Hand-over note, after the visit to the machining and assembly plant

The customer moves bins and small fixtures between cells by hand cart, over two shifts. They want an indoor autonomous mobile robot that carries the load on a flat deck. We would build 200 a year.

**Load**
- 100 kg at up to 1.5 m/s. The usual bin is 400 x 300 mm.
- Fixtures are held by T-bolts for 6 mm slots, in two rows 122 mm apart and 320 mm long. Some need 24 V at 2 A from a four-pole M12 socket.
- Workers load from low racks, so the deck may be 370 mm high at most.

**Site**
- It parks in an 800 x 600 mm bay and must turn round in a 1,000 mm aisle.
- The floor is sealed concrete with slopes up to 3 % and sills up to 5 mm. It may have to start against a sill.
- Bins arrive wet. Drips must not reach the electronics.
- At most 75 kg empty, so that two people can tip it onto a service trolley.

**Energy**
- Seven hours of work, then no more than five minutes out of service before the next seven.
- One worker does this without tools. A key is acceptable. Anything lifted stays under 12 kg.

**People**
- It shares aisles with people on foot and has to satisfy ISO 3691-4.
- If it stops in an aisle, one person must be able to push it clear, even when it has no power.

**Our side**
- We are a sheet-metal and machine shop. This volume carries one simple mould at most, and no press tools.
- Final assembly is at a bench with hand tools.

---

Axes: x to the right, y forward, z up from the floor under the drive axle.

## What the aisle and the load ask

I take 60 kg for the robot, so 160 kg laden. Starting at 0.5 m/s² up 3 % asks 160 × (0.5 + 0.29) + 31 N of rolling drag = 157 N, or 79 N per drive wheel. A laden stop from 1.5 m/s must absorb ½ × 160 × 1.5² = 180 J.

## Turning, grip and stopping

**1. Two driven wheels at mid-length, four casters.** Driven wheels at one end would need only two casters. But even a body of 550 x 500 mm, with its axle 75 mm from the end, sweeps 2 × √(475² + 250²) = 1,074 mm. With the axle in the middle, a 700 x 500 mm body with cut corners sweeps about 835 mm.

**2. Rigid rear casters; sprung drive wheels and front casters.** With four rigid casters the load would rest on them, and each drive wheel would keep only its empty 220 N. Here the load sinks the nose and presses the drive wheels to an estimated 265 to 315 N.

**3. Trailing arms, pivoted 100 mm ahead of the axle and 50 mm above the floor.**
- The coil spring stands 160 mm behind the pivot: 8.8 N/mm × 1.6² = 22.5 N/mm at the wheel. Fitted at 50 mm from 62 mm free, it gives 12 × 8.8 × 1.6 = 169 N. The unit's own weight adds about 50 N.
- Each newton of forward drive adds half a newton of wheel load (50/100). Braking, or driving astern, takes as much away.
- At 290 N a wheel and a friction of 0.6, braking grip is therefore 2 × 0.6 × 290 / 1.3 = 268 N. With drag, the stop takes 180 / 299 = 0.60 m. Four rigid casters would make it 0.77 m.

**4. In-line drive units, 76 mm across.** Motor, reducer and wheel share one axis, so both units pass under the battery pack.

| At each wheel | Value |
|---|---|
| Needed on the slope | 79 N |
| Motor, rated: 0.64 N m × 15 × 0.94 = 9 N m | 120 N |
| Motor, peak: 18 N m (reducer: 20 N m) | 240 N |
| Brake: 1 N m × 15 | 200 N |

- At 1.5 m/s the 150 mm wheel turns at 191 rpm and the motor at 2,865 rpm.
- The axle's 14 mm stub is its weakest place. Counted as the 11 mm left under the keyseat, it sees 69 MPa at 18 N m. Doubled for the keyseat's notch that is 138 MPa, under the 185 MPa or so that C45 bears in reversing torsion.
- The outer 6004 bearing carries about 1.1 kN with side scrub, against a static rating near 5 kN.

## Seven hours, then five minutes

**5. A pack that is exchanged.** Charging in place would put 0.92 kWh back in five minutes, which is 11 kW. Lead-acid at some 35 Wh/kg would weigh 26 kg. Sixteen lithium iron phosphate cells give 16 × 3.2 V × 18 Ah = 922 Wh and weigh 7.5 kg.

**6. A drawer under the deck, opening astern.**
- Acetal guides set its height. Two tapered pins, off centre, find the plug's place and stop a pack that is upside down.
- A key-turned cam squeezes two soft buffers by 3 mm: 2 × 8 × 3 = 48 N, which steadies the pack lengthwise. It has 0.7 mm of play at each side, so rattle is to be tested.
- A printed nylon catch stops the pack 250 mm out, before its weight surprises the worker.

## A low deck that takes wet bins

**7. A welded frame of 20 x 20 x 2 steel tube.** Its 24 tubes weigh 7.1 kg. A load on the middle of the deck rests on the spine: 1,000 N at mid-span gives 154 MPa at its vent hole and 0.8 mm of sag. S235 yields at 235 MPa, and with a hole it bears 2 million × (90 / 154)³ = 0.4 million such loads (EN 1993-1-9, class 90). Aluminium would save under 5 kg but sag 2.3 mm.

**8. A 5 mm aluminium deck.** It is stiffer than 3 mm steel and weighs 13 instead of 24 kg/m². A heavy load on the very nose would lift the tail, so two aluminium blocks stop a sliding load 21 mm short of the lidar. They are 32 mm high; the lidar's window begins at 40 mm. In a 0.60 m stop 100 kg pushes them with 100 × 1.5² / (2 × 0.60) = 188 N, which pulls each of their four M5 screws with about 150 N. The blocks are bedded in sealant, because one of their screw holes lies right over the computer.

**9. Slotted rails in gutters.** Two 20 mm profiles, 122 mm apart and 372 mm long, lie 3 mm under the deck's face. Each is screwed to a welded bearer, which takes the T-bolts' pull. Water through the gaps lands in a welded gutter and leaves by a hose under the base plate. The outlet's cup would fill without a drain, so it has a printed spout and a hose of its own. The spout's 2.2 mm bore can hold up some 14 mm of water, but through floor and spout it is 16.5 mm long.

## People in the aisle

**10. A safety scanner behind a slot, 95 mm above the floor.** It sees 140 degrees ahead, and its field reaches 2 m at full speed. After a 0.60 m stop on the level 1.2 m would leave 0.4 s for reaction, but a wet slope takes more than that. At a friction of 0.3 and the lowest 265 N a wheel the grip is 2 × 0.3 × 265 / 1.15 = 138 N, and down 3 % the stop takes 180 / (138 + 31 - 47) = 1.48 m. The 2 m leave 0.35 s there, against which the delays of scanner, controller and brakes must be added up. Stops measured laden, wet and downhill must still confirm the field.

**11. Stopping without the navigation computer.** Scanner and stop buttons act on a safety controller, which removes the motors' torque, closes the brakes and drops the contactor.
- Two stop buttons flank the pack. Nobody ahead of the robot could reach those, so a third stands on the deck's nose, ahead of the load stops. Its head ends 37 mm above the deck, under the lidar's window.
- Three buttons, release switch and scanner take two safe inputs each, and three more signals take one each. That makes 13, one too many for a controller of twelve. This one has sixteen, which leaves three; a bumper at the tail takes two of them.

**12. Pushing a dead robot.** A spring-return key switch frees the brakes from a standby battery: 24 V × 0.8 Ah / 12 W = 1.6 h. Any stop button closes them again.

## Making 200 a year

- **Frame:** sawn tube and laser-cut plate, welded in jigs. Pivot holes are drilled in line and caster threads tapped after welding, because welding moves them.
- **Skins, facets, bay and case:** laser-cut and folded sheet. Long skins are deburred by hand while flat.
- **Housings, hubs, shafts:** turned. Bearing seats on the shafts are ground.
- **Load stops:** milled from aluminium bar and tapped.
- **Tyres:** TPU moulded onto the hub, the only mould.
- **Indicator cover, port cup, catch:** nylon powder printing, which needs no tool.
- **Bought:** motors, reducers, brakes, encoders, bearings, casters, cells, management unit, connector, drives, computer, sensors, safety parts, converter, lock and handle.

**Cables.** Motor and encoder leads leave each arm across its swing and have a free span up to their grommets. Power leads at 51.2 V are red, black and orange. Leads to the safety controller are yellow, even the precharge lead, which also carries 51.2 V. Each 24 V branch has its own fuse.

## Assembly and service

1. Weld, tap and coat the frame; set its rivet nuts.
2. Build each drive module on the bench. Lift it in, then fit pivot screw, stop bracket and wheel.
3. Fit casters, guides, bay walls and bay end.
4. Fit the power parts, drives and scanner, slide in the loaded shelf, and lay the harness.
5. Screw the rails to their bearers; fit rear and front skins, then the sides.
6. Lower the deck with its facets, load stops and third stop button; add the lidar plate.
7. Build the pack, slide it in and lock it. Test brakes and stops with the wheels raised.

With a side skin off, a drive wheel comes off outward.

## Check against the brief

| Target | Verdict |
|---|---|
| 100 kg | Met with the load's centre within 100 mm of the deck's middle: the spine sees 154 of 235 MPa, and even two casters, at 785 N each, could carry the 1,570 - 530 = 1,040 N that the drive wheels leave |
| 1.5 m/s, 3 % slope | Met: 79 N needed, 120 N rated |
| 5 mm sill from rest, ahead | To be tested. For 6 mm I estimate 370 to 460 N needed, 440 to 490 N of grip and 480 N from the motors |
| The same, astern | Missed: grip is only 268 N. Navigation must therefore drive clear, turn and cross nose first. Its bay is too narrow for a turn, so a sill at the bay's mouth must be tested astern with a run-up, at the speed the bumper allows. If that fails, the customer must be asked for a ramp |
| 800 x 600 mm bay | Met without the tail's bumper: about 703 x 505 mm over pads and screws. The 97 mm left must hold bumper and clearance, which is to be checked |
| 1,000 mm aisle | Met without the tail's bumper: 835 mm. To be checked with it |
| Deck 370 mm | Met: 330 mm |
| 400 x 300 mm bin | Met, but its centre lies at least 15 mm to the left, beside the indicator, and at least 23 mm astern of the axle, behind the load stops |
| T-bolt rows | Rows met: 122 mm apart, with 372 mm of slot for 320. The slots' ends are covered, so only heads under 6.2 mm wide that turn in from above fit. The customer must be asked which he has; others need a wider entry milled into each slot |
| M12 outlet, 24 V at 2 A | Met: a 2 A fuse would leave no margin for a steady load, so it has one of 3 A, and socket and lead are for 4 A |
| 75 kg | To be weighed; estimate 60 kg |
| Seven hours | Missed with a fixture that draws its full 48 W: 922 / 178 = 5.2 h. Without one, to be tested: 922 Wh / 130 W = 7.1 h, with no reserve for ageing. To last until it has aged to 80 %, the pack needs 178 × 7 / 0.8 = 1,558 Wh. Today's cells would bring it to 15.8 kg; staying under 12 kg takes cells of over 175 Wh/kg, which are still to be chosen, and a case drawn round them |
| Five minutes, under 12 kg | To be tested; pack estimated at 10.6 kg. The larger one must be weighed too |
| Wet bins | To be tested; gutters and outlet cup drain under the base plate |
| Pushing without power | To be tested laden up 3 %: 31 + 47 = 78 N plus the drives' drag, with one hand holding the key on the nose |
| ISO 3691-4 | Missed while nothing detects people astern; the rest is to be assessed |
| One mould | Met: only the tyre's |
| Bench and hand tools | To be proved on the first robot: bearings and bushes need a hand press, the cells a jig |

Weak spots:
- No safety scanner watches astern, so reverse is held to 0.3 m/s. A pressure-sensitive bumper must guard the tail, low enough to leave the pack and the hand beneath it free; reverse must be slowed until the bumper's give covers the stop and it still fits the bay. Still to be worked out are a carrier that spans the tail's recess clear of the casters' swing, and the length of a stop astern.
- A bin hides part of the lidar's view astern. If it can't find its bay so, the tail needs a sensor of its own.
- A heavy load on the very nose lifts the tail. The load stops must be proved by braking from full speed with 100 kg against them, and they can't keep a worker from setting a small load down ahead of them. Nor do they stop a load under 170 mm wide, which can slide between them into the lidar. A bar must close that gap, and a sloping cover keep loads off the nose.

## Not yet fit to share an aisle

The model that follows lacks the tail's bumper, the larger pack, and the bar and cover that keep loads off the lidar and the nose. All of them hold up its release.

design.py (build123d, millimetres) builds the pieces and their assembly, and ends with product, the parts list, where each made piece names the folder of its shop programs. Its other words: bodies: what moves as one, the first standing still; joins: how the copies of a body hold; joints: a tree, each at 0 in the pose drawn; stops: copies that meet at the end of a range; couples: gears, screws, belts and cables; rolls: how it runs on the floor; springs: their two ends; cables: drawn only; order: each copy with the way it comes from, and how far; show: about six seconds of the product at work; along: threaded on before the wire is fixed; limbs: a latch, tab or flap that bends as part of its piece; carries: the load of its use; yearly: how many are made in a year; spec: the ratings, loads, sizes and flows of such a product; drives: what moves each axis; tools: tool points with their payload. Part 1 of 5:

FILE: design.py
"""Indoor transport robot: two sprung drive wheels, two sprung casters ahead and two plain ones astern, a load deck and a swappable pack."""
from itertools import pairwise
from math import atan2, cos, degrees, dist, hypot, radians, sin, tan

from build123d import *

SIDES = (1, -1)  # right, left; the service end is at -y and the drive axle at y = 0
UP, DOWN, AHEAD, ASTERN = (0, 0, 1), (0, 0, -1), (0, 1, 0), (0, -1, 0)
PITCH = {2.5: 0.45, 3: 0.5, 4: 0.7, 5: 0.8, 6: 1, 8: 1.25, 10: 1.5}
CLEAR = {2.5: 2.9, 3: 3.4, 4: 4.5, 5: 5.5, 6: 6.6, 8: 9}
CLINCH_HOLE = {3: 4.2, 4: 5.4, 6: 8.7}
RIVET_HOLE = {4: 6, 5: 7}
SKIN_HOLE = 5  # for M4, with room for the welded frame's tolerance
SUNK_HEAD = {3: 6.72, 5: 11.2}  # ISO 10642
FIT = 0.03  # play of a pilot, taken off the shaft
SEAT_FIT = 0.01  # k5 on a shaft; M7 in a bore, or H7 where a ring must slide
PRESS = 0.03  # a dowel's hole is reamed so much under
BOND = 0.04  # play of a bonded seat
LEAD_IN = 0.5
EDGE_BREAK = 0.3  # on the cut edges of the deck and the skins, before coating


def both(*points):
    """All the points on the right, then their twins on the left."""
    return [(side * p[0], *p[1:]) for side in SIDES for p in points]


def grid(centre, across, along):
    """Four points, across by along, round a centre."""
    return [(centre[0] + i * across / 2, centre[1] + j * along / 2) for i in SIDES for j in SIDES]


def around(centre, points):
    """Points given about a centre, in the frame of that centre."""
    return [(centre[0] + x, centre[1] + y) for x, y in points]


def circle(d, count, start=0):
    """Points evenly spaced on a pitch circle."""
    return [(d / 2 * cos(radians(a)), d / 2 * sin(radians(a))) for a in (start + k * 360 / count for k in range(count))]


# ---- Body
HALF_WIDTH, FRONT_Y, DECK_Z, SKIRT_Z = 250, 350, 330, 35
DECK_T, SKIN_T, SEAM = 5, 1.5, 0.6
TOP_Z = DECK_Z - DECK_T
INNER_X, INNER_Y = HALF_WIDTH - SKIN_T, FRONT_Y - SKIN_T
RECESS_X, RECESS_Y = 87, -270
HORN_X, HORN_Y = 187, -350
REAR_CUT, REAR_KNEE_Z = 25, 215
FRONT_CUT, SHOULDER_Y = 20, 145
FRONT_RUN = 48  # the front facets fall at 45 degrees
FRONT_KNEE_Z = TOP_Z - FRONT_RUN
RECESS, HORN = (RECESS_X, RECESS_Y), (HORN_X, HORN_Y)
HIP = (HALF_WIDTH, RECESS_Y + (HALF_WIDTH - RECESS_X) * tan(radians(REAR_CUT)))
HEEL = (HALF_WIDTH, HORN_Y + (HALF_WIDTH - HORN_X) * tan(radians(REAR_CUT)))
SHOULDER = (HALF_WIDTH, SHOULDER_Y)
BROW = (HALF_WIDTH - (FRONT_Y - SHOULDER_Y) * tan(radians(FRONT_CUT)), FRONT_Y)
CHEEK = (HALF_WIDTH, SHOULDER_Y + FRONT_RUN / sin(radians(FRONT_CUT)))
CHIN = (BROW[0] + FRONT_RUN / cos(radians(FRONT_CUT)), FRONT_Y)
END_SKIN_Z = 322
REAR_LAP_Y, FRONT_LAP_Y = -296, 262  # where the laps end inside the side skins
LAP_SCREWS = {"rear": [(-307, 60), (-307, 185)], "front": [(273, 60), (273, 245)]}
SIDE_LIP = 15  # stiffening fold under the deck's edge
FACET_FLANGE, FACET_STUD_IN, FACET_TAB = 22, 13, (56, 16)
REAR_FLANGE, FRONT_FLANGE = (14, 158), (38, 150)  # along the deck's edge
KNEE_SCREW_DROP = 8
PAD_SIZE, PAD_T, PAD_Z = (64, 52), 2, 63
STOP_Z, START_Z, LAMP_Z = 214, 176, 136
STOP_HOLE, START_HOLE, LAMP_HOLE = 22.3, 19.2, 12.2  # IEC 60947-5-1 22 mm; 19 mm and 12 mm panel parts
STOP_STROKE, STOP_EYE = 4, 7
OPENING, OPENING_Z = (148, 175), 213.5
BULKHEAD_SCREWS = grid((0, 211), 122, 200)
FAN_AT, FAN_HOLES = (-70, 266), 50  # 60 mm fan
CAMERA_AT, CAMERA_WINDOW, CAMERA_HOLES = (0, 180), (76, 18), 92
SOUNDER_AT, RELEASE_AT, RELEASE_REACH = (85, 275), (107, 200), 42  # sounder and the brakes' key switch
SCAN_Z, SCAN_SLOT, FRONT_LIP = 95, (390, 20), (240, 15)  # the safety scanner looks out through a slot; a fold stiffens the strip under it

# ---- Deck
RAIL, RAIL_X, RAIL_Y, RAIL_SUNK = 20, 61, (-175, 197), 3  # 20 x 20 profile, slot 6
RAIL_Z = DECK_Z - RAIL_SUNK - RAIL / 2
RAIL_LENGTH, RAIL_MID = RAIL_Y[1] - RAIL_Y[0], sum(RAIL_Y) / 2
RAIL_PLAY, BEARER, BEARER_PITCH = 1, (8, 20), 100  # each rail is screwed along its side to a welded bearer
SUMP, GUTTER_X, GUTTER_T = 10, 46, 1.5  # a gutter under each rail ends in a sump behind it
BEARER_L = RAIL_LENGTH + RAIL_PLAY + SUMP
BEARER_X, BEARER_Y, BEARER_Z = RAIL_X + (RAIL + BEARER[0]) / 2, RAIL_MID + (RAIL_PLAY - SUMP) / 2, TOP_Z - BEARER[1] / 2
DRAIN_Y, DRAIN_Z, BARB_L = RAIL_Y[0] - 3, 309.5, 11
RAIL_SCREW_Y = [RAIL_MID + (k - 1.5) * BEARER_PITCH for k in range(4)]
DECK_GAP = 1.5
HATCH_X, HATCH_Y, HATCH_SCREW = 75, (225, 333), (62, 273)
HATCH_SEAL = (2.2, 5)  # sponge strip round the hatch's edge, squeezed by a third in the gap
LIDAR_Y, LIDAR_D, LIDAR_BASE_H, LIDAR_HEAD_D, LIDAR_H = 228, 60, 40, 50, 60
LIDAR_VENT, LIDAR_VENT_Z, LIDAR_CAP = 5, 14, 4
LIDAR_SCREWS, LIDAR_PINS, LIDAR_LEAD = grid((0, 0), 30, 30), both((23, 0)), (0, 4)
INDICATOR_AT, INDICATOR = (168, 55), (66, 80, 42)
INDICATOR_WALL, INDICATOR_T = 2.5, 3
INDICATOR_SCREW_X, INDICATOR_SCREW_Z = 20, 17
INDICATOR_FEET, INDICATOR_LEAD, LEAD_HOLE = both((22, 0)), (15, -20), 12
ANTENNA = (15, 40, 1.5)  # under the plastic cover
LIGHT_BAR, LIGHT_BAR_X = (12, 64), 21
PORT_AT, PORT = (212, 100), (20, 98)
PORT_DEPTH, PORT_WALL, PORT_EARS = 24, 2.5, 124
PORT_DRAIN, PORT_SPOUT = -40, (4, 2.2, 14)  # along the cup; outside, bore, length under its floor
LOAD_STOP, LOAD_STOP_AT, LOAD_STOP_SCREWS = (60, 20, 32), (115, 187), both((20, 0))  # lower than the lidar's window
LOAD_STOP_HOLES = both(*around(LOAD_STOP_AT, LOAD_STOP_SCREWS))
NOSE_STOP_AT = (-120, 309)  # the third stop button, between two ribs and ahead of the computer

# ---- Frame
TUBE, TUBE_WALL, TUBE_R, VENT_D, BIT_HOLE = 20, 2, 3, 4, 8
CASTER_H, CASTER_PLATE_T, BASE_T = 100, 6, 4
LOW_Z = CASTER_H + CASTER_PLATE_T + TUBE / 2
BASE_Z = LOW_Z + TUBE / 2
FLOOR_Z = BASE_Z + BASE_T
HIGH_Z = TOP_Z - TUBE / 2
SIDE_RAIL_X, SIDE_RAIL_Y, SIDE_SCREW_PITCH = INNER_X - TUBE / 2, (80, 256), 120  # one ahead of each wheel and one behind it
SIDE_SCREW_Y = [(way * sum(SIDE_RAIL_Y) + k * SIDE_SCREW_PITCH) / 2 for way in SIDES for k in SIDES]
CROSS_Y, NOSE_Y, POST_X = 150, INNER_Y - TUBE / 2, 162.5
RIB_Y = (RAIL_Y[0] - SUMP - TUBE / 2, RAIL_Y[1] + RAIL_PLAY + TUBE / 2)
RIB_LENGTH = 2 * POST_X - TUBE
TOP_RAIL_Y = (RIB_Y[0] - TUBE / 2, INNER_Y)
DECK_SCREWS = both((POST_X, -184), (POST_X, 182), (POST_X, 330))
FRONT_SCREW_X = 125
BULKHEAD_T, BULKHEAD_X, BULKHEAD_Z, SILL_Z = 4, 84, 96, FLOOR_Z + 1
BULKHEAD_Y = RECESS_Y + SKIN_T + BULKHEAD_T
STRUT_Y = (BULKHEAD_Y, TOP_RAIL_Y[0])
BRACKET_T, BRACKET_H, BRACKET_FLANGE, BRACKET_Y, BRACKET_Z, BRACKET_HOLE = 4, 16, 26, (-120, 0), 313, 17
LEDGE, LEDGE_T, LEDGE_LENGTH, SHELF_Z = 20, 4, 204, 232
CASTER_X, CASTER_Y, CASTER_HOLES, CASTER_D, CASTER_TRAIL = 165, (280, -240), (60, 45), 75, 28
FRONT_CASTERS, REAR_CASTERS = (both((CASTER_X, y)) for y in CASTER_Y)
FRONT_CASTER_SCREWS, REAR_CASTER_SCREWS = ([p for centre in pair for p in grid(centre, *CASTER_HOLES)] for pair in (FRONT_CASTERS, REAR_CASTERS))
CASTER_PLATE_W, CASTER_PLATE_CUT, REAR_PLATE_Y = 80, 25, (-272, 2 - CROSS_Y)
BRACE_ANGLE, BRACE_H = 15, HIGH_Z - LOW_Z - TUBE  # from above each rear caster to the end of its top rail
VENT, VENT_Y = (80, 60), -195  # the cooling air leaves here

# ---- Suspension: each drive unit trails on a sprung arm; the rear casters are rigid, and the front ones have springs of their own
WHEEL_D, TYRE_W, TYRE_T, TRACK = 150, 40, 8, 420
AXLE_Z = WHEEL_D / 2
ARM_MID, ARM_T, PIVOT_Y, PIVOT_Z, DROOP, BUMP = CASTER_X, 10, 100, 50, 4, 6
ARM_X, PIVOT_AT = ARM_MID - ARM_T / 2, (PIVOT_Y, PIVOT_Z - AXLE_Z)
PIVOT_D, PIVOT_TUBE_D, PIVOT_BOSS_R, BUSH_D, BUSH_L, BUSH_FLANGE = 12, 22, 17, 16, 16, 2
BUSH_PRESS = 0.04  # s7 in H7
LUG_T, LUG_GAP, END_PLAY, LUG_HOLE, LUG_R, LUG_FLARE = 6, 88, 1, 12.1, 15, 8
LUG_XS = [ARM_MID + way * (LUG_GAP + LUG_T) / 2 for way in SIDES]
LUG_TAB, LUG_TAB_Y, TAB_PLAY = 20, 115, 0.2  # a tab on each lug finds its slot in the base plate
PIVOT_L, PIVOT_THREAD, PIVOT_WASHER = LUG_GAP + 2 * LUG_T, 16.4, (28, 4)  # ISO 7379: the shoulder lies in both lugs, the thread's neck in a DIN 6340 washer
PIVOT_TUBE_L = LUG_GAP - END_PLAY - 2 * BUSH_FLANGE
SPRING_Y, SPRING_D, SPRING_WIRE, SPRING_COILS, SPRING_L, SPRING_FREE = -60, 28, 3, 6, 50, 62  # 8.8 N/mm
SEAT, SEAT_SPIGOT, SEAT_THREAD = (30, 3), (21, 9), 9
SEAT_Z = BASE_Z - SPRING_L - 2 * SEAT[1]
SEATS = [Location((side * ARM_MID, SPRING_Y, z), (turn, 0, 0)) for z, turn in ((SEAT_Z, 0), (BASE_Z, 180)) for side in SIDES]
BUFFER_D, BUFFER_H, BUFFER_THREAD, BUFFER_Y = 20, 12, 7, -117
TAIL_Z, TAIL_R, BELLY_Z = 79.3, 12.2, 44
STOP_T, STOP_W, STOP_WEB_Y, STOP_SCREW = 5, 36, -143, (9, -170)
STOP_SCREWS = both(*[(ARM_MID + side * STOP_SCREW[0], STOP_SCREW[1]) for side in SIDES])
SPRUNG_H, SPRUNG_TRAIL, SPRUNG_SWING = BASE_Z - CASTER_PLATE_T, 25, 22  # the front casters: 16 mm of travel
SPRUNG_HUB, SPRUNG_PIVOT, SPRUNG_PIN = (-SPRUNG_TRAIL, CASTER_D / 2 - SPRUNG_H), (16, -76), 16  # y and z from the middle of the top plate; the stop pin above the pivot
SPRUNG_SPRING, SPRUNG_SPRING_AT = (22, 32), (19, -46)
WELL_X, WELL_Y, WELL_H, WELL_CROWN, WELL_FOOT, WELL_SCREW = (184, 246), 68, 37, 34, 20, (198, 82)  # open to the side: a wheel comes off outward
WELL_SCREWS = grid((0, 0), 2 * WELL_SCREW[0], 2 * WELL_SCREW[1])
DRIVE_GROMMETS, DRAIN_GROMMETS, SCANNER_GROMMETS = both((130, -60), (130, -88)), both((130, -118)) + [(184, 118)], [(-80, 255), (-80, 285)]  # the third drain is the outlet cup's
GROMMETS, GROMMET_HOLE = DRIVE_GROMMETS + DRAIN_GROMMETS + SCANNER_GROMMETS, 20  # the leads' plugs pass the holes

# ---- Drive unit: stations along the axle, from the centre line outward
COVER_X, BRAKE_X, SHIELD_X, MOTOR_X, STATOR_X, GEAR_X, FLANGE_X = 4, 17, 37, 45, 62, 104, 150
UNIT_D, PILOT_D, PILOT_L, RATIO = 76, 52, 3, 15
TIE_PCD, END_PCD, BRAKE_PCD, ENCODER_PCD = 65, 68, 40, 26
TIES, END_SCREWS, BRAKE_SCREWS, ENCODER_SCREWS = circle(TIE_PCD, 4, 45), circle(END_PCD, 4, 45), circle(BRAKE_PCD, 3), circle(ENCODER_PCD, 2, 90)
DOWEL_AT, DOWEL_D, DOWEL_HOLE, DOWEL_L, DOWEL_SUNK = (-TIE_PCD / 2, 0), 4, 4.1, 20, 12
STATOR_D, STATOR_L, WINDING_L, ROTOR_D, ROTOR_BORE = 60, 25, 4, 33, 12
MOTOR_BEARING, WHEEL_BEARING, SEAL = (10, 26, 8), (20, 42, 12), (25, 38, 7)  # 6000, 6004, DIN 3760: bore, outside, width
WALL_X = STATOR_X + STATOR_L + WINDING_L + 1
SPIGOT_L, COVER_D, COVER_BORE, COVER_T = 2, 61, 53, 3
BRAKE_D, ENCODER_PILOT, RECESS_L = 48, 16, 1.5  # the end shield centres the brake, and the brake the encoder
BRAKE_HUB_X, BRAKE_FLOAT = 33, 2  # the brake's disc slides on a flat, and comes off with its brake
ENCODER_HUB_X, ENCODER_SHAFT_D = 15.5, 6  # the shoulder that sets the encoder's disc
ENCODER_HUB, HUB_SCREW = (12, 4), (2.5, 3)  # a set screw holds the encoder's disc, so that it comes off for a change of brake
HUB_SCREW_X, HUB_SCREW_TURN = ENCODER_HUB_X - ENCODER_HUB[1] / 2, 45
REAR_BEARING_X = MOTOR_X + SPIGOT_L - MOTOR_BEARING[2]
PRELOAD, PRELOAD_GAP = (25.7, 14.3, 0.4, 0.7), 0.5  # disc spring for a 6000 bearing, 0.9 high when free: outside, bore, thickness, working height
SUN_X, SUN, SUN_WEB, SUN_THREAD = GEAR_X + 2, (14, 13), 3, 9  # a screw draws the sun's closed end onto the shaft's end, and a flat drives it
SHAFT_X, SHAFT_D, SHAFT_FLAT = (10, SUN_X + SUN[1] - SUN_WEB), 8, 3.3
SHAFT_FLATS = ((ENCODER_HUB_X, BRAKE_HUB_X + BRAKE_FLOAT), (SUN_X - 2, SHAFT_X[1]))
MOTOR_GLAND_X, COVER_GLAND_X, GLAND_D, GLAND_H = 53, 14, 8, 14
SPLICE_R = 26  # the motor's gland opens into a chamber behind the windings, where its lead is spliced to them
SPACER_L, NOSE_L = 19, 55
BEARING_X = (FLANGE_X + PILOT_L, FLANGE_X + PILOT_L + WHEEL_BEARING[2] + SPACER_L)
SLEEVE_X = BEARING_X[1] + WHEEL_BEARING[2]
SEAL_X = SLEEVE_X + 0.5
HUB_LAND, HUB_X, HUB_L = 2, FLANGE_X + NOSE_L + 1, 22  # the rim's bare lands centre the hub in the tyre's mould
HUB_W = TYRE_W + 2 * HUB_LAND
WHEEL_X = (TRACK - HUB_W) / 2
HUB_RIB, HUB_PITS, HUB_PIT = (138, 16), 16, (5, 3)  # a rib keys the tyre against side scrub, and pits in it against the torque
HUB_D, HUB_RECESS_D, HUB_HOLES, HUB_HOLE_D = WHEEL_D - 2 * TYRE_T, 122, circle(80, 6, 0), 25
AXLE_X, STUB_D, STUB_L = (GEAR_X + 22, HUB_X + HUB_L - 1), 14, 20
STUB_KEY, WHEEL_KEY = (5, 14, 3), (6, 16, 3.5)  # DIN 6885 A: width, length, depth in the shaft
STUB_KEY_X, WHEEL_KEY_X, HUB_KEYWAY = AXLE_X[0] + 9, HUB_X + 10.5, 12.8
WASHER_D, WASHER_T = 32, 4

# ---- Pack
PANEL, PANEL_T, PACK_Z = (136, 164), 2, 215
PANEL_SCREWS = grid((0, 0), 114, 138)
HANDLE_HOLES, HANDLE_L, HANDLE_H, HANDLE_FOOT = 117, 137, 39, 8
HANDLE_SCREWS = [(0, side * HANDLE_HOLES / 2) for side in SIDES]
LOCK_AT, LOCK_D, LOCK_FLATS, LOCK_L = (53, -13), 16, 13.5, 18
GAUGE_AT, GAUGE = (52, -46), (14, 28)
PACK_L, CASE, CASE_T = 380, (132, 160), 1.5
PACK_END_Y = RECESS_Y + PACK_L
CASE_L, PACK_MID = PACK_L - 2 * PANEL_T, RECESS_Y + PACK_L / 2
BLOCK, BLOCK_L, BLOCK_HOLE, BLOCK_THREAD = 15, 25, 18, 8
CAM_T, CAM_W, CAM_L, CAM_SQUARE, CAM_PLAY = 4, 18, 37, 7, 1.2
KEEPER_RAMP, KEEPER_RAMP_Z = 5, (-20, 4)  # the ramp begins where the cam enters the wall, and takes a pack that stands 5 mm short of home
CAM_Y = RECESS_Y + LOCK_L
CELL, CELLS, CELL_GAP, TERMINAL_X, TERMINAL_H = (120, 18, 125), 16, 1, 42, 3  # 3.2 V 18 Ah
CELL_PITCH = CELL[1] + CELL_GAP
STACK_L = CELLS * CELL_PITCH + CELL_GAP
CELL_FLOOR_T, CELL_SIDE_T, CELL_PAD_T, SIDE_PAD_Z = 2, 5, 1.5, 192  # a pad squeezed beside each cell insulates it and takes its swelling
LINK, LINK_T, LINK_BOW, LINK_SLOT = (16, 34), 0.8, 3.5, 6.5
TRAY_Z, LID_Z = (PACK_Z + way * (CASE[1] / 2 - CASE_T) for way in (-1, 1))
CELL_Z = TRAY_Z + CELL_FLOOR_T
LINK_Z = CELL_Z + CELL[2] + TERMINAL_H
END_PLATE, END_PLATE_T, END_PLATE_THREAD, END_PLATE_SCREW_Z = (CASE[0] - 2 * CASE_T - 0.2, 123), 8, 8, (162, 203)
END_PLATE_YS = [way * (STACK_L + END_PLATE_T) / 2 for way in SIDES]
TIE_PLATE_W, TIE_PLATE_T, TIE_PLATE_Z, TIE_PLATE_SCREW_X = 52, 2, 271, 16
TIE_PLATE_TOP, TIE_PLATE_SCREWS = TIE_PLATE_Z + TIE_PLATE_T, both(*[(TIE_PLATE_SCREW_X, PACK_MID + y) for y in END_PLATE_YS])
TOP_PAD_T, TOP_PAD_X, PAD_SQUEEZE = 6, 56, 3  # the top pads are cut so much over their gap
BMS, BMS_Y, BMS_HOLES = (60, 150, 12), -55, grid((0, 0), 40, 138)
PACK_FUSE, PACK_FUSE_AT, PACK_FUSE_HOLES = (16, 40, 14), (-10, -170), [(0, way * 12) for way in SIDES]
UNIT_SCREWS = [(x + dx, y + dy) for (x, y), holes in (((0, BMS_Y), BMS_HOLES), (PACK_FUSE_AT, PACK_FUSE_HOLES)) for dx, dy in holes]
PLUG, PLUG_HOLES, PLUG_FLANGE, PLUG_FLOAT, PIN_D = (36, 22), both((23.5, 0)), 3, 1, 8
PLUG_NOSE, PLUG_POCKET = 16, 13
PINS = [(30, way * 58) for way in SIDES]  # off the centre line: a pack that is upside down stops on them before its plug meets the socket
CATCH_STROKE, CATCH_W, CATCH_T, CATCH_ARM, CATCH_ROOT = 250, 40, 2.5, 48, 16
CATCH_GAP, CATCH_BARB, CATCH_HOOK, CATCH_RAMP, CATCH_ANGLE = 4.5, 3.5, 0.5, 10, 4.4
CATCH_SPAN, CATCH_BAR, CATCH_EYE, CATCH_NECK, CATCH_BLEND = 130, 20, 10, 16, 12  # the crossbar, from tray to lid
CATCH_X, CATCH_Y = -CASE[0] / 2, BULKHEAD_Y + CATCH_STROKE
CATCH_SCREW_Y = CATCH_Y - CATCH_ARM - CATCH_ROOT - CATCH_EYE / 2
CATCH_SCREWS = [(CATCH_SCREW_Y, PACK_Z + way * CATCH_SPAN / 2) for way in (-1, 1)]

# ---- Bay
BAY_X, BAY_T, BAY_Y, BAY_FOOT_X, BAY_LIP_X = 82, 2, (-262, PACK_END_Y + 38), 104, 58
GUIDE_L, GUIDE_X, GUIDE_H, GUIDE_HOLE_X, GUIDE_PITCH, GUIDE_FLARE = PACK_L - 4, (52, 79), 10, 73, 150, (36, 11)
GUIDE_T, GUIDE_BORE, GUIDE_GRIP = PACK_Z - CASE[1] / 2 - FLOOR_Z, 8, 6
TOP_GUIDE_H, TOP_GUIDE_T = 8, 2.3  # the upper pair is thin, so that the bay stays clear of the welded frame over it
PACK_PLAY, PIN_PLAY = 0.7, (0.5, 2)  # at each side and above; beside the pins, and over and under them: the guides alone set the height
GUIDE_FLOAT = 2  # the outer screws stand in slots, with so much travel each way: acetal grows more than steel
GUIDE_MID = BAY_Y[0] + GUIDE_L / 2
GUIDE_SCREW_Y = [GUIDE_MID + k * GUIDE_PITCH for k in (-1, 0, 1)]
BAY_ROOF_Z = PACK_Z + CASE[1] / 2 + PACK_PLAY + TOP_GUIDE_T
BAY_FEET = [(96, y) for y in (-220, -70, 125)]
PACK_BUFFER, PACK_BUFFER_THREAD = (16, 15), 5
PACK_PRELOAD = 3  # the lock's cam squeezes both buffers so much: 48 N, or 24 to 72 N with the stack 1.5 mm out either way, and under 1 N m at the key
BAY_END_Y, BAY_END_T, BAY_END_H, BAY_END_SCREW = PACK_END_Y + PACK_BUFFER[1] - PACK_PRELOAD, 4, 140, (BAY_Y[1] - 9, 50)
BAY_BUFFERS = both((48, 0))

# ---- Electrics
SERVO, SERVO_AT = (110, 75, 34), (-72, 228)
SERVO_HOLES, SERVO_PLUG_Y, SERVO_PLUG_Z, SERVO_PLUG_L = grid((0, 0), 122, 50), 11, 21, 8
BOARD_T, STANDOFF_L = 1.6, 10
POWER_AT, POWER_BOARD, POWER_HOLES = (0, 260), (120, 80), grid((0, 0), 110, 70)
POWER_Z = BASE_Z + STANDOFF_L
POWER_TERMINALS = {"pack": (12, -31), "contactor": (-14, -31), "left drive": (-38, -32), "right drive": (38, -32), "converter": (30, 32), "chopper": (-30, 32)}
MAIN_TERMINALS, PRECHARGE_PLUG, POWER_FUSES, FUSE_PEG = ("pack", "contactor"), (-44, 17), [(-43, -10), (33, -10), (7, 18), (-19, 4)], 2.4
CONTROL_AT, CONTROL_BOARD, CONTROL_HOLES = (75, 256), (110, 100), grid((0, 0), 100, 90)
CONTROL_Z = SHELF_Z + STANDOFF_L
CONTROL_PLUGS = {**{name: (x, 41) for name, x in (("safety controller", -29), ("contactor", -10), ("sounder", 7), ("release switch", 21), ("supply", 34))},
                 **{name: (x, -41) for name, x in (("left drive", -29), ("pack", -10), ("right drive", 10), ("release battery", 28))},
                 **{name: (46, y) for name, y in (("payload", 20), ("indicator", 1), ("panel", -17), ("right stop", -31))},
                 **{name: (-46, y) for name, y in (("fan", 27), ("computer", 14), ("scanner", -3), ("inertial unit", -19), ("left stop", -31))}}
CONVERTER_AT, CONVERTER, CONVERTER_HOLES = (112, 240), (60, 110, 30), [(0, side * 62) for side in SIDES]
FUSE_AT, FUSE, FUSE_HOLES = (64, 163), (60, 24, 22), both((37, 0))
CONTACTOR_AT, CONTACTOR_D, CONTACTOR_H, CONTACTOR_HOLES = (-14, 170), 40, 48, both((27, 0))
CHOPPER_AT, RESERVE_AT, SIDE_UNIT = (-140, 30), (140, 30), (56, 110, 28)  # brake chopper and release battery, each beside a bay wall
POWER_PART_SCREWS = [*around(FUSE_AT, FUSE_HOLES), *around(CONTACTOR_AT, CONTACTOR_HOLES), *[p for at in (CONVERTER_AT, CHOPPER_AT, RESERVE_AT) for p in around(at, CONVERTER_HOLES)]]
SAFETY_AT, SAFETY, DIN_RAIL, DIN_HOLES = (-192, 218), (45, 100, 115), (70, 35, 7.5), both((27, 0))  # IEC 60715 top-hat rail, on the left front caster plate
SCANNER_Y, SCANNER, SCANNER_HOOD, SCANNER_H, SCANNER_PLANE = 280, (106, 86, 36), (64, 76), 80, 51
SCANNER_Z, SCANNER_BACK = SCAN_Z - SCANNER_PLANE, SCANNER_Y - SCANNER[1] / 2
SCANNER_HOLES, SCANNER_THREAD = both((22, SCANNER[2] / 2)), 7
HANGER_T, HANGER_W, HANGER_FLANGE, HANGER_SCREWS = 3, 70, 30, both((22, SCANNER_BACK - 20))
SHELF, SHELF_T, SHELF_Y, SHELF_LIP, SHELF_HOLES = (296, 150), 2, 240, 15, (282, 120)
SHELF_SCREWS = grid((0, SHELF_Y), *SHELF_HOLES)
COMPUTER_AT, COMPUTER, COMPUTER_HOLES, SOCKETS_T = (-75, 240), (110, 110, 58), grid((0, 0), 90, 90), 4
COMPUTER_SOCKETS = {"supply": (280, 268), "antenna": (262, 275), "camera": (245, 250), "lidar": (LIDAR_Y + LIDAR_LEAD[1], 265)}
IMU_AT, IMU, IMU_HOLES = (5, 185), (26, 26, 14), both((18, 0))
CLIP_H, STOP_LANE_Z, RESERVE_LANE_Z, PANEL_LANE_Z = 6, 200, 262, 283
CLIPS = [(side, way * CROSS_Y, z) for side, lanes in ((1, (STOP_LANE_Z, RESERVE_LANE_Z, PANEL_LANE_Z)), (-1, (STOP_LANE_Z, RESERVE_LANE_Z))) for z in lanes for way in SIDES]
SHELF_TOP = SHELF_Z + SHELF_T

STAND = (Align.CENTER, Align.CENTER, Align.MIN)
HANG = (Align.CENTER, Align.CENTER, Align.MAX)
ROOT = (Align.CENTER, Align.MIN)


# ---- Shared features
def on(point, normal):
    """A place whose z points along the normal."""
    return Location(Plane(point, z_dir=normal))


def symmetric(*half):
    """An outline from its right half."""
    return [*half, *[(-x, y) for x, y in reversed(half)]]


def wall(start, end, z=0):
    """The upright plane of a skin between two corners of the plan: origin midway, y up, z outward."""
    return Plane(((start[0] + end[0]) / 2, (start[1] + end[1]) / 2, z), x_dir=(end[0] - start[0], end[1] - start[1], 0), z_dir=(end[1] - start[1], start[0] - end[0], 0))


def walls(start, end, z=0):
    """That plane on the right and on the left."""
    return wall(start, end, z), wall((-end[0], end[1]), (-start[0], start[1]), z)


def strip(points, t):
    """Section of folded sheet: one face runs through the points, the metal lies to its left, the inside radius is t."""
    face = [Vector(*p) for p in points]
    ways = [(b - a).normalized() for a, b in pairwise(face)]
    lefts = [Vector(-way.Y, way.X) for way in ways]
    back = [p + (a + b) * (t / (1 + a.dot(b))) for p, a, b in zip(face, lefts[:1] + lefts, lefts + lefts[-1:])]
    radii = [2 * t if a.cross(b).Z > 0 else t for a, b in pairwise(ways)]
    with BuildSketch() as section:
        Polygon(*face, *reversed(back), align=None)
        for corner, inner, radius in zip(face[1:], back[1:], radii):
            fillet(section.vertices().sort_by_distance(corner)[0], radius)
            fillet(section.vertices().sort_by_distance(inner)[0], 3 * t - radius)
    return section.sketch


def setback(angle, t):
    """From the outside corner of a fold to where its radius begins."""
    return 2 * t * tan(radians(abs(angle) / 2))


def fold(sheet, middle, heading, width, angle, t):
    """Adds a bend to the sheet that lies t thick on a plane. Gives the plane of the next leg, whose y leads away from the bend."""
    root = sheet.location * Location((*middle, 0), (0, 0, heading - 90))
    centre = Pos(0, 0, 2 * t if angle > 0 else -t)
    with BuildSketch(Plane(root * Rot(90, 0, 0))) as edge:
        Rectangle(width, t, align=ROOT)
    revolve(edge.sketch, Axis((root * centre).position, Plane(root).x_dir * (1 if angle > 0 else -1)), abs(angle))
    return Plane(root * centre * Rot(angle, 0, 0) * centre.inverse())


def steps(start, *lands, chamfer=LEAD_IN, inside=False):
    """One side of a turned section as (r, z): each land is (diameter, where it ends), and each free edge is chamfered."""
    points, z, sign = [], start, 1 if inside else -1
    for k, (d, end) in enumerate(lands):
        free = [not 0 <= n < len(lands) or sign * (lands[n][0] - d) >= 2 * chamfer for n in (k - 1, k + 1)]
        points += [(d / 2 + sign * chamfer, z), (d / 2, z + chamfer)] if free[0] else [(d / 2, z)]
        points += [(d / 2, end - chamfer), (d / 2 + sign * chamfer, end)] if free[1] else [(d / 2, end)]
        z = end
    return points


def section(outside, inside=None):
    """The half section between two such sides, ready to revolve about z."""
    inside = inside or [(0, outside[0][1]), (0, outside[-1][1])]
    with BuildSketch(Plane.XZ) as half:
        Polygon(*[p for p, q in pairwise([*outside, *reversed(inside), outside[0]]) if dist(p, q) > 1e-6], align=None)
    return half.sketch


def blind(d, depth, core=None, run_out=None):
    """The room of a blind hole below z = 0: a thread with its core hole and drill point, unless core and run-out are given."""
    core, run_out = core or round(d - PITCH[d], 1), run_out or 3 * PITCH[d]
    with BuildPart() as room:
        revolve(section([(0, -depth - run_out - 0.3 * core), (core / 2, -depth - run_out), (core / 2, -depth), (d / 2, -depth), (d / 2, 0)]), Axis.Z)
    return room.part


def tube_section():
    with BuildSketch(Plane.YZ) as box:
        RectangleRounded(TUBE, TUBE, TUBE_R)
        RectangleRounded(TUBE - 2 * TUBE_WALL, TUBE - 2 * TUBE_WALL, TUBE_R - TUBE_WALL, mode=Mode.SUBTRACT)
    return box.sketch


def tube(length, *holes):
    """Square tube along x. Each hole is (diameter, x, wall, height) and passes the one wall that faces that way."""
    with BuildPart() as piece:
        extrude(tube_section(), length / 2, both=True)
        for d, x, way, rise in holes:
            with Locations(on(Vector(x, 0, rise) + Vector(way) * TUBE / 2, way)):
                Hole(d / 2, TUBE_WALL + 1)
    return piece.part


def mirrored(piece, plane=Plane.YZ):
    with BuildPart() as twin:
        mirror(piece, plane)
    return twin.part


# ---- Frame
def make_side_rail():
    return tube(SIDE_RAIL_Y[1] - SIDE_RAIL_Y[0], *[(RIVET_HOLE[4], k * SIDE_SCREW_PITCH / 2, ASTERN, 0) for k in SIDES])


def make_cross_tube():
    return tube(2 * SIDE_RAIL_X - TUBE, (VENT_D, 0, ASTERN, 0))


def make_front_tube():
    return tube(2 * POST_X + TUBE, *[(RIVET_HOLE[4], side * FRONT_SCREW_X, AHEAD, 0) for side in SIDES])


def make_post():
    return tube(HIGH_Z - LOW_Z - TUBE, (VENT_D, 0, ASTERN, 0))


def make_brace():
    """Its ends are cut parallel, and lie level in the frame."""
    half, lean = BRACE_H / 2 / cos(radians(BRACE_ANGLE)), Vector(cos(radians(BRACE_ANGLE)), -sin(radians(BRACE_ANGLE)))
    with BuildPart() as brace:
        add(tube(2 * half + TUBE, (VENT_D, 0, ASTERN, 0)))
        for way in SIDES:
            split(bisect_by=Plane((way * half, 0, 0), z_dir=lean * -way))
    return brace.part


def make_top_rail():
    """A straight driver reaches the deck rail's screws through it."""
    middle = sum(TOP_RAIL_Y) / 2
    return tube(TOP_RAIL_Y[1] - TOP_RAIL_Y[0], *[(RIVET_HOLE[5], y - middle, UP, 0) for x, y in DECK_SCREWS if x > 0],
                *[(BIT_HOLE, y - middle, way, RAIL_Z - HIGH_Z) for y in RAIL_SCREW_Y for way in (AHEAD, ASTERN)])


def make_rail_rib():
    return tube(RIB_LENGTH, (VENT_D, 0, DOWN, 0))


def make_rail_bearer():
    """The deck lies on it, so that a fixture's T-bolt pulls the rail against its own bearer."""
    with BuildPart() as bar:
        Box(BEARER_L, *BEARER)
        with Locations(*[on((y - BEARER_Y, 0, RAIL_Z - BEARER_Z), AHEAD) for y in RAIL_SCREW_Y]):
            Hole(CLEAR[5] / 2)
        with Locations(on((DRAIN_Y - BEARER_Y, 0, DRAIN_Z - BEARER_Z), AHEAD)):
            Hole(5 / 2)
    return bar.part


def make_rail_gutter():
    """With the bearer and both ribs it makes a closed trough round the rail; x = 0 on the bearer's face."""
    wide = RAIL_X + RAIL / 2 - GUTTER_X
    with BuildPart() as gutter:
        extrude(Plane.XZ * strip([(-wide, BEARER[1]), (-wide, 0), (0, 0)], GUTTER_T), BEARER_L / 2, both=True)
    return gutter.part


def make_hatch_rib():
    return tube(RIB_LENGTH, *[(RIVET_HOLE[5], side * HATCH_SCREW[0], UP, 0) for side in SIDES])


def make_front_rib():
    return tube(RIB_LENGTH, *[(RIVET_HOLE[4], side * FRONT_SCREW_X, AHEAD, 0) for side in SIDES])


def make_strut():
    return tube(STRUT_Y[1] - STRUT_Y[0], (VENT_D, 0, DOWN, 0))


def make_spine():
    """Carries the strip of deck between the two rails."""
    return tube(RIB_Y[1] - RIB_Y[0] - TUBE, (VENT_D, 0, DOWN, 0))


def make_front_caster_plate():
    """About the caster's swivel. It fills the frame's corner, flush with the tubes; the left one is turned over and carries the top-hat rail."""
    inner, outer, back, front = CASTER_X - CASTER_PLATE_W / 2, SIDE_RAIL_X - TUBE / 2, CROSS_Y + TUBE / 2, NOSE_Y - TUBE / 2
    swivel = (-CASTER_X, -CASTER_Y[0])
    with BuildPart() as plate:
        with BuildSketch() as blank:
            Polygon(*around(swivel, [(inner, back), (outer, back), (outer, front - CASTER_PLATE_CUT), (outer - CASTER_PLATE_CUT, front), (inner, front)]), align=None)
            fillet(blank.vertices(), 5)
        extrude(amount=CASTER_PLATE_T / 2, both=True)
        with Locations(*grid((0, 0), *CASTER_HOLES)):
            Hole(6 / 2)
        with Locations(*around(swivel, [(-x, y) for x, y in around(SAFETY_AT, DIN_HOLES)])):
            Hole(4 / 2)
    return plate.part


def make_rear_caster_plate():
    """Lies under both rear cross tubes, and carries a caster and a stop bracket."""
    middle = sum(REAR_PLATE_Y) / 2
    holes = grid((0, CASTER_Y[1] - middle), *CASTER_HOLES) + both((STOP_SCREW[0], STOP_SCREW[1] - middle))
    return flat_pad((CASTER_PLATE_W, REAR_PLATE_Y[1] - REAR_PLATE_Y[0]), CASTER_PLATE_T, holes, 6)


def make_base_plate():
    inside, outside = POST_X - TUBE / 2 - 6, POST_X + TUBE / 2 + 6
    wing = CROSS_Y - TUBE / 2 - 6
    with BuildPart() as plate:
        with BuildSketch() as blank:
            Polygon(*symmetric((112, BULKHEAD_Y), (112, -CROSS_Y), (inside, -CROSS_Y), (inside, -wing), (outside, -wing), (outside, -CROSS_Y), (SIDE_RAIL_X, -CROSS_Y),
                               (SIDE_RAIL_X, -WELL_Y), (WELL_X[0], -WELL_Y), (WELL_X[0], WELL_Y), (SIDE_RAIL_X, WELL_Y),
                               (SIDE_RAIL_X, CROSS_Y), (outside, CROSS_Y), (outside, wing), (inside, wing), (inside, NOSE_Y)), align=None)
            fillet(blank.vertices(), 3)
            with Locations(*both(*[(x, LUG_TAB_Y) for x in LUG_XS])):
                Rectangle(LUG_T + TAB_PLAY, LUG_TAB + TAB_PLAY, mode=Mode.SUBTRACT)
            with Locations((0, VENT_Y)):
                RectangleRounded(*VENT, 15, mode=Mode.SUBTRACT)
            with Locations(*[(x, y) for x, y in FRONT_CASTER_SCREWS if abs(x) < inside]):
                Circle(CLEAR[8] / 2, mode=Mode.SUBTRACT)  # room for the screws' tips
            with Locations(*GROMMETS):
                Circle(GROMMET_HOLE / 2, mode=Mode.SUBTRACT)
        extrude(amount=BASE_T)
        with Locations(*both(*BAY_FEET, *[(GUIDE_HOLE_X, y) for y in GUIDE_SCREW_Y]), *WELL_SCREWS, *POWER_PART_SCREWS, *HANGER_SCREWS):
            Hole(4 / 2)
        with Locations(*both((ARM_MID, SPRING_Y))):
            Hole(5 / 2)
        with Locations(*both((ARM_MID, BUFFER_Y))):
            Hole(CLEAR[6] / 2)
        with Locations(*around(POWER_AT, POWER_HOLES)):
            Hole(CLINCH_HOLE[3] / 2)
    return plate.part


def make_bulkhead():
    """Its opening is as wide as the skin's and ends at the same height, so that it shows the pack no edge at the sides or the top."""
    lintel = OPENING_Z + OPENING[1] / 2
    with BuildPart() as plate:
        with BuildSketch():
            with Locations((0, (BULKHEAD_Z + TOP_Z) / 2 - PACK_Z)):
                RectangleRounded(2 * BULKHEAD_X, TOP_Z - BULKHEAD_Z, 3)
            with Locations((0, (SILL_Z + lintel) / 2 - PACK_Z)):
                RectangleRounded(OPENING[0], lintel - SILL_Z, 2, mode=Mode.SUBTRACT)
        extrude(amount=BULKHEAD_T)
        with Locations(*around((0, -PACK_Z), BULKHEAD_SCREWS)):
            Hole(4 / 2)
    return plate.part


def lug(flare):
    """Hangs under the base plate, with its back against the front cross tube."""
    back, top = CROSS_Y - TUBE / 2 - PIVOT_Y, BASE_Z - PIVOT_Z
    with BuildPart() as plate:
        with BuildSketch():
            Circle(LUG_R)
            Polygon((LUG_R, 0), (back, top - TUBE), (back, top), (-LUG_R - flare, top), (-LUG_R, 0), align=None)
            with Locations((LUG_TAB_Y - PIVOT_Y, top)):
                Rectangle(LUG_TAB, BASE_T - 1, align=ROOT)
        extrude(amount=LUG_T / 2, both=True)
        with Locations(*[on((0, 0, way * LUG_T / 2), (0, 0, way)) for way in SIDES]):
            CounterSinkHole(LUG_HOLE / 2, LUG_HOLE / 2 + LEAD_IN, counter_sink_angle=90)
    return plate.part


def make_outer_lug():
    """Its rear edge is cut back for the tyre."""
    return lug(0)


def make_inner_lug():
    return lug(LUG_FLARE)


def make_skin_bracket():
    with BuildPart() as bracket:
        extrude(strip([(POST_X + TUBE / 2 - INNER_X, 0), (0, 0), (0, BRACKET_FLANGE)], BRACKET_T), BRACKET_H / 2, both=True)
        with Locations(on((0, BRACKET_HOLE, 0), (1, 0, 0))):
            Hole(4 / 2, BRACKET_T)
    return bracket.part


def make_ledge():
    with BuildPart() as angle:
        with BuildSketch(Plane.YZ):
            Rectangle(LEDGE, LEDGE_T, align=Align.MIN)
            Rectangle(LEDGE_T, LEDGE, align=Align.MIN)
        extrude(amount=LEDGE_LENGTH / 2, both=True)
        with Locations(*[(side * SHELF_HOLES[1] / 2, POST_X - TUBE / 2 - SHELF_HOLES[0] / 2) for side in SIDES]):
            Hole(4 / 2)
    return angle.part


# ---- Skins
def lap_point(corner, other):
    """Where the face from another corner meets the inside of the side skin."""
    return INNER_X, corner[1] + (other[1] - corner[1]) * SKIN_T / (corner[0] - other[0])


def make_rear_skin():
    flanks, corners, back = walls(RECESS, HORN), walls(HORN, HEEL), Plane.XZ.offset(-RECESS_Y)
    half, lap = dist(RECESS, HORN) / 2, lap_point(HEEL, HORN)
    with BuildPart() as skin:
        plan = symmetric(RECESS, HORN, lap, (INNER_X, REAR_LAP_Y))
        extrude(Pos(0, 0, SKIRT_Z) * strip(plan[4:] + plan[:4], SKIN_T), END_SKIN_Z - SKIRT_Z, dir=UP)
        for side, flank in zip(SIDES, flanks):
            with BuildSketch(flank.offset(5)):
                Polygon((side * (3 - half), END_SKIN_Z), (side * (half - 3), REAR_KNEE_Z), (side * 3 * half, REAR_KNEE_Z), (side * 3 * half, END_SKIN_Z), align=None)
            extrude(amount=-100, mode=Mode.SUBTRACT)
        with BuildSketch(back):
            with Locations((0, OPENING_Z)):
                RectangleRounded(*OPENING, 2)
            with Locations(*BULKHEAD_SCREWS):
                Circle(SKIN_HOLE / 2)
        extrude(amount=-SKIN_T, mode=Mode.SUBTRACT)
        for planes, z, d in ((flanks, STOP_Z, STOP_HOLE), (corners, REAR_KNEE_Z - KNEE_SCREW_DROP, CLEAR[3]), (corners[:1], START_Z, START_HOLE), (corners[:1], LAMP_Z, LAMP_HOLE)):
            with Locations(*[plane.location * Pos(0, z) for plane in planes]):
                Hole(d / 2, 2 * SKIN_T)
        with Locations(*[on((side * INNER_X, y, z), (side, 0, 0)) for side in SIDES for y, z in LAP_SCREWS["rear"]]):
            Hole(CLINCH_HOLE[4] / 2, 2 * SKIN_T)
    return skin.part


def make_front_skin():
    corners, front, bend = walls(CHEEK, CHIN), Plane.XZ.offset(-FRONT_Y), setback(90, SKIN_T)
    with BuildPart() as skin:
        extrude(Pos(0, 0, SKIRT_Z) * strip(symmetric((INNER_X, FRONT_LAP_Y), lap_point(CHEEK, CHIN), CHIN), SKIN_T), END_SKIN_Z - SKIRT_Z, dir=UP)
        with BuildSketch(front):
            for side in SIDES:
                Polygon((side * (BROW[0] + 3), END_SKIN_Z), (side * (CHIN[0] - 3), FRONT_KNEE_Z), (side * HALF_WIDTH, FRONT_KNEE_Z), (side * HALF_WIDTH, END_SKIN_Z), align=None)
        extrude(amount=FRONT_Y - FRONT_LAP_Y, mode=Mode.SUBTRACT)
        with BuildSketch(front):
            with Locations(*both((FRONT_SCREW_X, LOW_Z), (FRONT_SCREW_X, HIGH_Z))):
                Circle(SKIN_HOLE / 2)
            with Locations(*grid(FAN_AT, FAN_HOLES, FAN_HOLES)):
                Circle(CLEAR[4] / 2)
            for row, length in enumerate((32, 46, 54, 56, 54, 46, 32)):
                with Locations((FAN_AT[0], FAN_AT[1] + 7 * (row - 3))):
                    SlotOverall(length, 4)
            with Locations(CAMERA_AT):
                SlotOverall(*CAMERA_WINDOW)
            with Locations(*around(CAMERA_AT, both((CAMERA_HOLES / 2, 0)))):
                Circle(CLEAR[3] / 2)
            with Locations(SOUNDER_AT, RELEASE_AT):
                Circle(STOP_HOLE / 2)
            with Locations((0, SCAN_Z)):
                RectangleRounded(*SCAN_SLOT, 4)
            with Locations((0, SKIRT_Z)):
                Rectangle(FRONT_LIP[0], bend, align=ROOT)
            with Locations(*both(((FRONT_LIP[0] + bend) / 2, SKIRT_Z))):
                Rectangle(bend, 2 * bend, align=ROOT)  # bend reliefs
        extrude(amount=SKIN_T, mode=Mode.SUBTRACT)
        with BuildSketch(fold(front, (0, SKIRT_Z + bend), -90, FRONT_LIP[0], 90, SKIN_T)):
            Rectangle(FRONT_LIP[0], FRONT_LIP[1] - bend, align=ROOT)
        extrude(amount=SKIN_T)
        with Locations(*[plane.location * Pos(0, FRONT_KNEE_Z - KNEE_SCREW_DROP) for plane in corners]):
            Hole(CLEAR[3] / 2, 2 * SKIN_T)
        with Locations(*[on((side * INNER_X, y, z), (side, 0, 0)) for side in SIDES for y, z in LAP_SCREWS["front"]]):
            Hole(CLINCH_HOLE[4] / 2, 2 * SKIN_T)
    return skin.part


SIDE_SCREWS = [*[(y, LOW_Z) for y in SIDE_SCREW_Y], *[(y + BRACKET_HOLE, BRACKET_Z) for y in BRACKET_Y], *LAP_SCREWS["rear"], *LAP_SCREWS["front"]]


def make_right_skin():
    inside, eaves = Plane.YZ.offset(-SKIN_T), TOP_Z - setback(90, SKIN_T)
    lip = (HIP[1] + 12, SHOULDER_Y - 12)
    with BuildPart() as skin:
        with BuildSketch(inside):
            Polygon((HEEL[1], SKIRT_Z), (CHEEK[1], SKIRT_Z), (CHEEK[1], FRONT_KNEE_Z), (SHOULDER_Y + 8, eaves), (HIP[1] - 3, eaves), (HEEL[1], REAR_KNEE_Z), align=None)
            with Locations(*SIDE_SCREWS):
                Circle(SKIN_HOLE / 2, mode=Mode.SUBTRACT)
        extrude(amount=SKIN_T)
        with BuildSketch(fold(inside, (sum(lip) / 2, eaves), 90, lip[1] - lip[0], -90, SKIN_T)):
            Rectangle(lip[1] - lip[0], SIDE_LIP - setback(90, SKIN_T), align=ROOT)
        extrude(amount=SKIN_T)
    return skin.part


def make_left_skin():
    return mirrored(make_right_skin())


def facet_place(start, end, side=1):
    """A facet's own frame: x along the deck's edge, y inward, z = 0 under the deck."""
    return Location((side * start[0], start[1], TOP_Z), (0, 0, side * degrees(atan2(end[1] - start[1], end[0] - start[0]))))


def facet_studs(flange):
    return [(flange[0] + 15, FACET_STUD_IN), (flange[1] - 15, FACET_STUD_IN)]

def facet(edge, knee, knee_z, flange):
    """A sloping corner between the skins, with a flange under the deck and a tab behind the corner face."""
    first, last = ((facet_place(*edge).inverse() * Pos(*p)).position for p in knee)
    run, drop = -first.Y, TOP_Z - knee_z
    slope, length = degrees(atan2(drop, run - SKIN_T)), hypot(drop, run - SKIN_T)
    upper, lower = setback(slope, SKIN_T), length - setback(90 - slope, SKIN_T)
    face = Plane((0, 0, 0), x_dir=(1, 0, 0), z_dir=(0, sin(radians(slope)), -cos(radians(slope))))

    def border(top, bottom, inward):
        inset = inward * (SKIN_T + SEAM) * hypot(run, bottom - top) / run
        return [(top + inset + (bottom - top) * v * cos(radians(slope)) / run, v) for v in (upper, lower)]

    with BuildPart() as plate:
        with BuildSketch(face):
            Polygon(*border(0, first.X, 1), *reversed(border(dist(*edge), last.X, -1)), align=None)
        extrude(amount=SKIN_T)
        with BuildSketch(fold(face, (sum(flange) / 2, upper), -90, flange[1] - flange[0], slope, SKIN_T)):
            Rectangle(flange[1] - flange[0], FACET_FLANGE - upper, align=ROOT)
        extrude(amount=SKIN_T)
        with BuildSketch(fold(face, ((first.X + last.X) / 2, lower), 90, FACET_TAB[0], 90 - slope, SKIN_T)):
            Rectangle(*FACET_TAB, align=ROOT)
        extrude(amount=SKIN_T)
        with Locations(*facet_studs(flange)):
            Hole(CLEAR[4] / 2, 2 * SKIN_T)
        with Locations(on(((first.X + last.X) / 2, SKIN_T - run, -drop - KNEE_SCREW_DROP), ASTERN)):
            Hole(CLINCH_HOLE[3] / 2, 2 * SKIN_T)
    return plate.part


def make_right_rear_facet():
    return facet((RECESS, HIP), (HORN, HEEL), REAR_KNEE_Z, REAR_FLANGE)


def make_left_rear_facet():
    return mirrored(make_right_rear_facet())


def make_right_front_facet():
    return facet((SHOULDER, BROW), (CHEEK, CHIN), FRONT_KNEE_Z, FRONT_FLANGE)


def make_left_front_facet():
    return mirrored(make_right_front_facet())


def make_corner_pad():
    with BuildPart() as pad:
        with BuildSketch():
            RectangleRounded(*PAD_SIZE, 2)
        extrude(amount=PAD_T)
    return pad.part


# ---- Deck
FACET_STUDS = both(*[tuple((facet_place(*edge) * Pos(*p)).position)[:2] for edge, flange in (((RECESS, HIP), REAR_FLANGE), ((SHOULDER, BROW), FRONT_FLANGE)) for p in facet_studs(flange)])
PORT_STUDS = [(PORT_AT[0], PORT_AT[1] + side * PORT_EARS / 2) for side in SIDES]


def hatch_outline(gap):
    """About the lidar's axis: a rectangle with a round tongue under the lidar."""
    with BuildSketch() as outline:
        with Locations((0, sum(HATCH_Y) / 2 - LIDAR_Y)):
            RectangleRounded(2 * (HATCH_X + gap), HATCH_Y[1] - HATCH_Y[0] + 2 * gap, 3 + gap)
        Circle(LIDAR_D / 2 - DECK_GAP + gap)
    return outline.sketch


def make_deck():
    with BuildPart() as deck:
        with BuildSketch() as blank:
            Polygon(*symmetric(RECESS, HIP, SHOULDER, BROW), align=None)
            fillet(blank.vertices(), 3)
            with Locations(*both((RAIL_X, RAIL_MID))):
                RectangleRounded(RAIL + 2 * DECK_GAP, RAIL_LENGTH + 2 * DECK_GAP, DECK_GAP, mode=Mode.SUBTRACT)
            with Locations((0, LIDAR_Y)):
                add(hatch_outline(DECK_GAP), mode=Mode.SUBTRACT)
            with Locations(PORT_AT):
                RectangleRounded(*PORT, 2, mode=Mode.SUBTRACT)
        extrude(amount=DECK_T)
        with Locations(*[(x, y, DECK_T) for x, y in DECK_SCREWS]):
            CounterSinkHole(CLEAR[5] / 2, SUNK_HEAD[5] / 2, counter_sink_angle=90)
        with Locations(*FACET_STUDS, *PORT_STUDS):
            Hole(4 / 2)
        with Locations(*around(INDICATOR_AT, INDICATOR_FEET)):
            Hole(CLEAR[3] / 2)
        with Locations(*LOAD_STOP_HOLES):
            Hole(CLEAR[5] / 2)
        with Locations(NOSE_STOP_AT):
            Hole(STOP_HOLE / 2)
        with Locations(*around(INDICATOR_AT, [INDICATOR_LEAD])):
            Hole(LEAD_HOLE / 2)
    return deck.part


def make_lidar_plate():
    with BuildPart() as plate:
        extrude(hatch_outline(0), DECK_T)
        with Locations(*both((HATCH_SCREW[0], HATCH_SCREW[1] - LIDAR_Y))):
            Hole(CLEAR[5] / 2)
        with Locations(*[on(p, DOWN) for p in LIDAR_SCREWS]):
            CounterSinkHole(CLEAR[3] / 2, SUNK_HEAD[3] / 2, counter_sink_angle=90)
        with Locations(*LIDAR_PINS):
            Hole((3 - PRESS) / 2)
        with Locations(LIDAR_LEAD):
            Hole(16 / 2)
    return plate.part


def make_hatch_seal():
    with BuildPart() as tape:
        extrude(hatch_outline(HATCH_SEAL[0]), HATCH_SEAL[1])
        extrude(hatch_outline(0), HATCH_SEAL[1], mode=Mode.SUBTRACT)
    return tape.part


RAIL_SIDE = [(10, 9), (9, 10), (3.1, 10), (3.1, 8.2), (5.5, 8.2), (5.5, 6.5), (2.9, 3.9), (-2.9, 3.9), (-5.5, 6.5), (-5.5, 8.2), (-3.1, 8.2), (-3.1, 10)]
RAIL_OUTLINE = [(x * c - y * s, x * s + y * c) for c, s in ((1, 0), (0, 1), (-1, 0), (0, -1)) for x, y in RAIL_SIDE]
RAIL_CORE = 4.2


def make_deck_rail():
    with BuildPart() as rail:
        with BuildSketch(Plane.YZ):
            Polygon(*RAIL_OUTLINE, align=None)
            Circle(RAIL_CORE / 2, mode=Mode.SUBTRACT)
        extrude(amount=RAIL_LENGTH / 2, both=True)
    return rail.part


def make_indicator_base():
    half = INDICATOR[1] / 2 - INDICATOR_WALL - 0.2
    with BuildPart() as base:
        extrude(Plane.YZ * strip(symmetric((-half, INDICATOR_SCREW_Z + 8), (-half, 0)), INDICATOR_T), INDICATOR[0] / 2 - 4, both=True)
        with Locations(*INDICATOR_FEET):
            Hole(3 / 2)
        with Locations(INDICATOR_LEAD):
            Hole(LEAD_HOLE / 2)
        with Locations(*[on((x, 0, INDICATOR_SCREW_Z), AHEAD) for x in (INDICATOR_SCREW_X, -INDICATOR_SCREW_X)]):
            Hole(3 / 2, INDICATOR[1])
    return base.part


def make_indicator_cover():
    wide, long, high = INDICATOR
    with BuildPart() as cover:
        with BuildSketch():
            RectangleRounded(wide, long, 3)
        extrude(amount=high)
        fillet(cover.edges().group_by(Axis.Z)[-1], 1.5)
        Box(wide - 2 * INDICATOR_WALL, long - 2 * INDICATOR_WALL, high - INDICATOR_WALL, align=STAND, mode=Mode.SUBTRACT)
        with BuildSketch(Plane.XY.offset(high)):
            with Locations(*both((LIGHT_BAR_X, 0))):
                RectangleRounded(LIGHT_BAR[0] + 0.4, LIGHT_BAR[1] + 0.4, 2.2)
        extrude(amount=-INDICATOR_WALL, mode=Mode.SUBTRACT)
        with Locations(*[on((x, 0, INDICATOR_SCREW_Z), AHEAD) for x in (INDICATOR_SCREW_X, -INDICATOR_SCREW_X)]):
            Hole(CLEAR[3] / 2, long)
    return cover.part


def make_load_stop():
    """Keeps a sliding load off the lidar and the nose; it is screwed on from under the deck."""
    with BuildPart() as block:
        with BuildSketch():
            RectangleRounded(*LOAD_STOP[:2], 3)
        extrude(amount=LOAD_STOP[2])
        with Locations(*[on(p, DOWN) for p in LOAD_STOP_SCREWS]):
            add(blind(5, 12), mode=Mode.SUBTRACT)
    return block.part


def make_port_cup():  # closes the deck's opening from below
    inside = (PORT[0] + 4, PORT[1] + 2)
    with BuildPart() as cup:
        with BuildSketch():
            RectangleRounded(inside[0] + 2 * PORT_WALL, inside[1] + 2 * PORT_WALL, 3 + PORT_WALL)
        extrude(amount=-PORT_DEPTH - PORT_WALL)
        with BuildSketch():
            SlotCenterToCenter(PORT_EARS, 16, rotation=90)
        extrude(amount=-3)
        with BuildSketch():
            RectangleRounded(*inside, 3)
        extrude(amount=-PORT_DEPTH, mode=Mode.SUBTRACT)
        with Locations(*[(0, side * PORT_EARS / 2) for side in SIDES]):
            Hole(CLEAR[4] / 2)
        Hole(12.4 / 2)
        with Locations((0, PORT_DRAIN, -PORT_DEPTH)):
            Cylinder(PORT_SPOUT[0] / 2, PORT_WALL + PORT_SPOUT[2], align=HANG)
            Hole(PORT_SPOUT[1] / 2)
    return cup.part
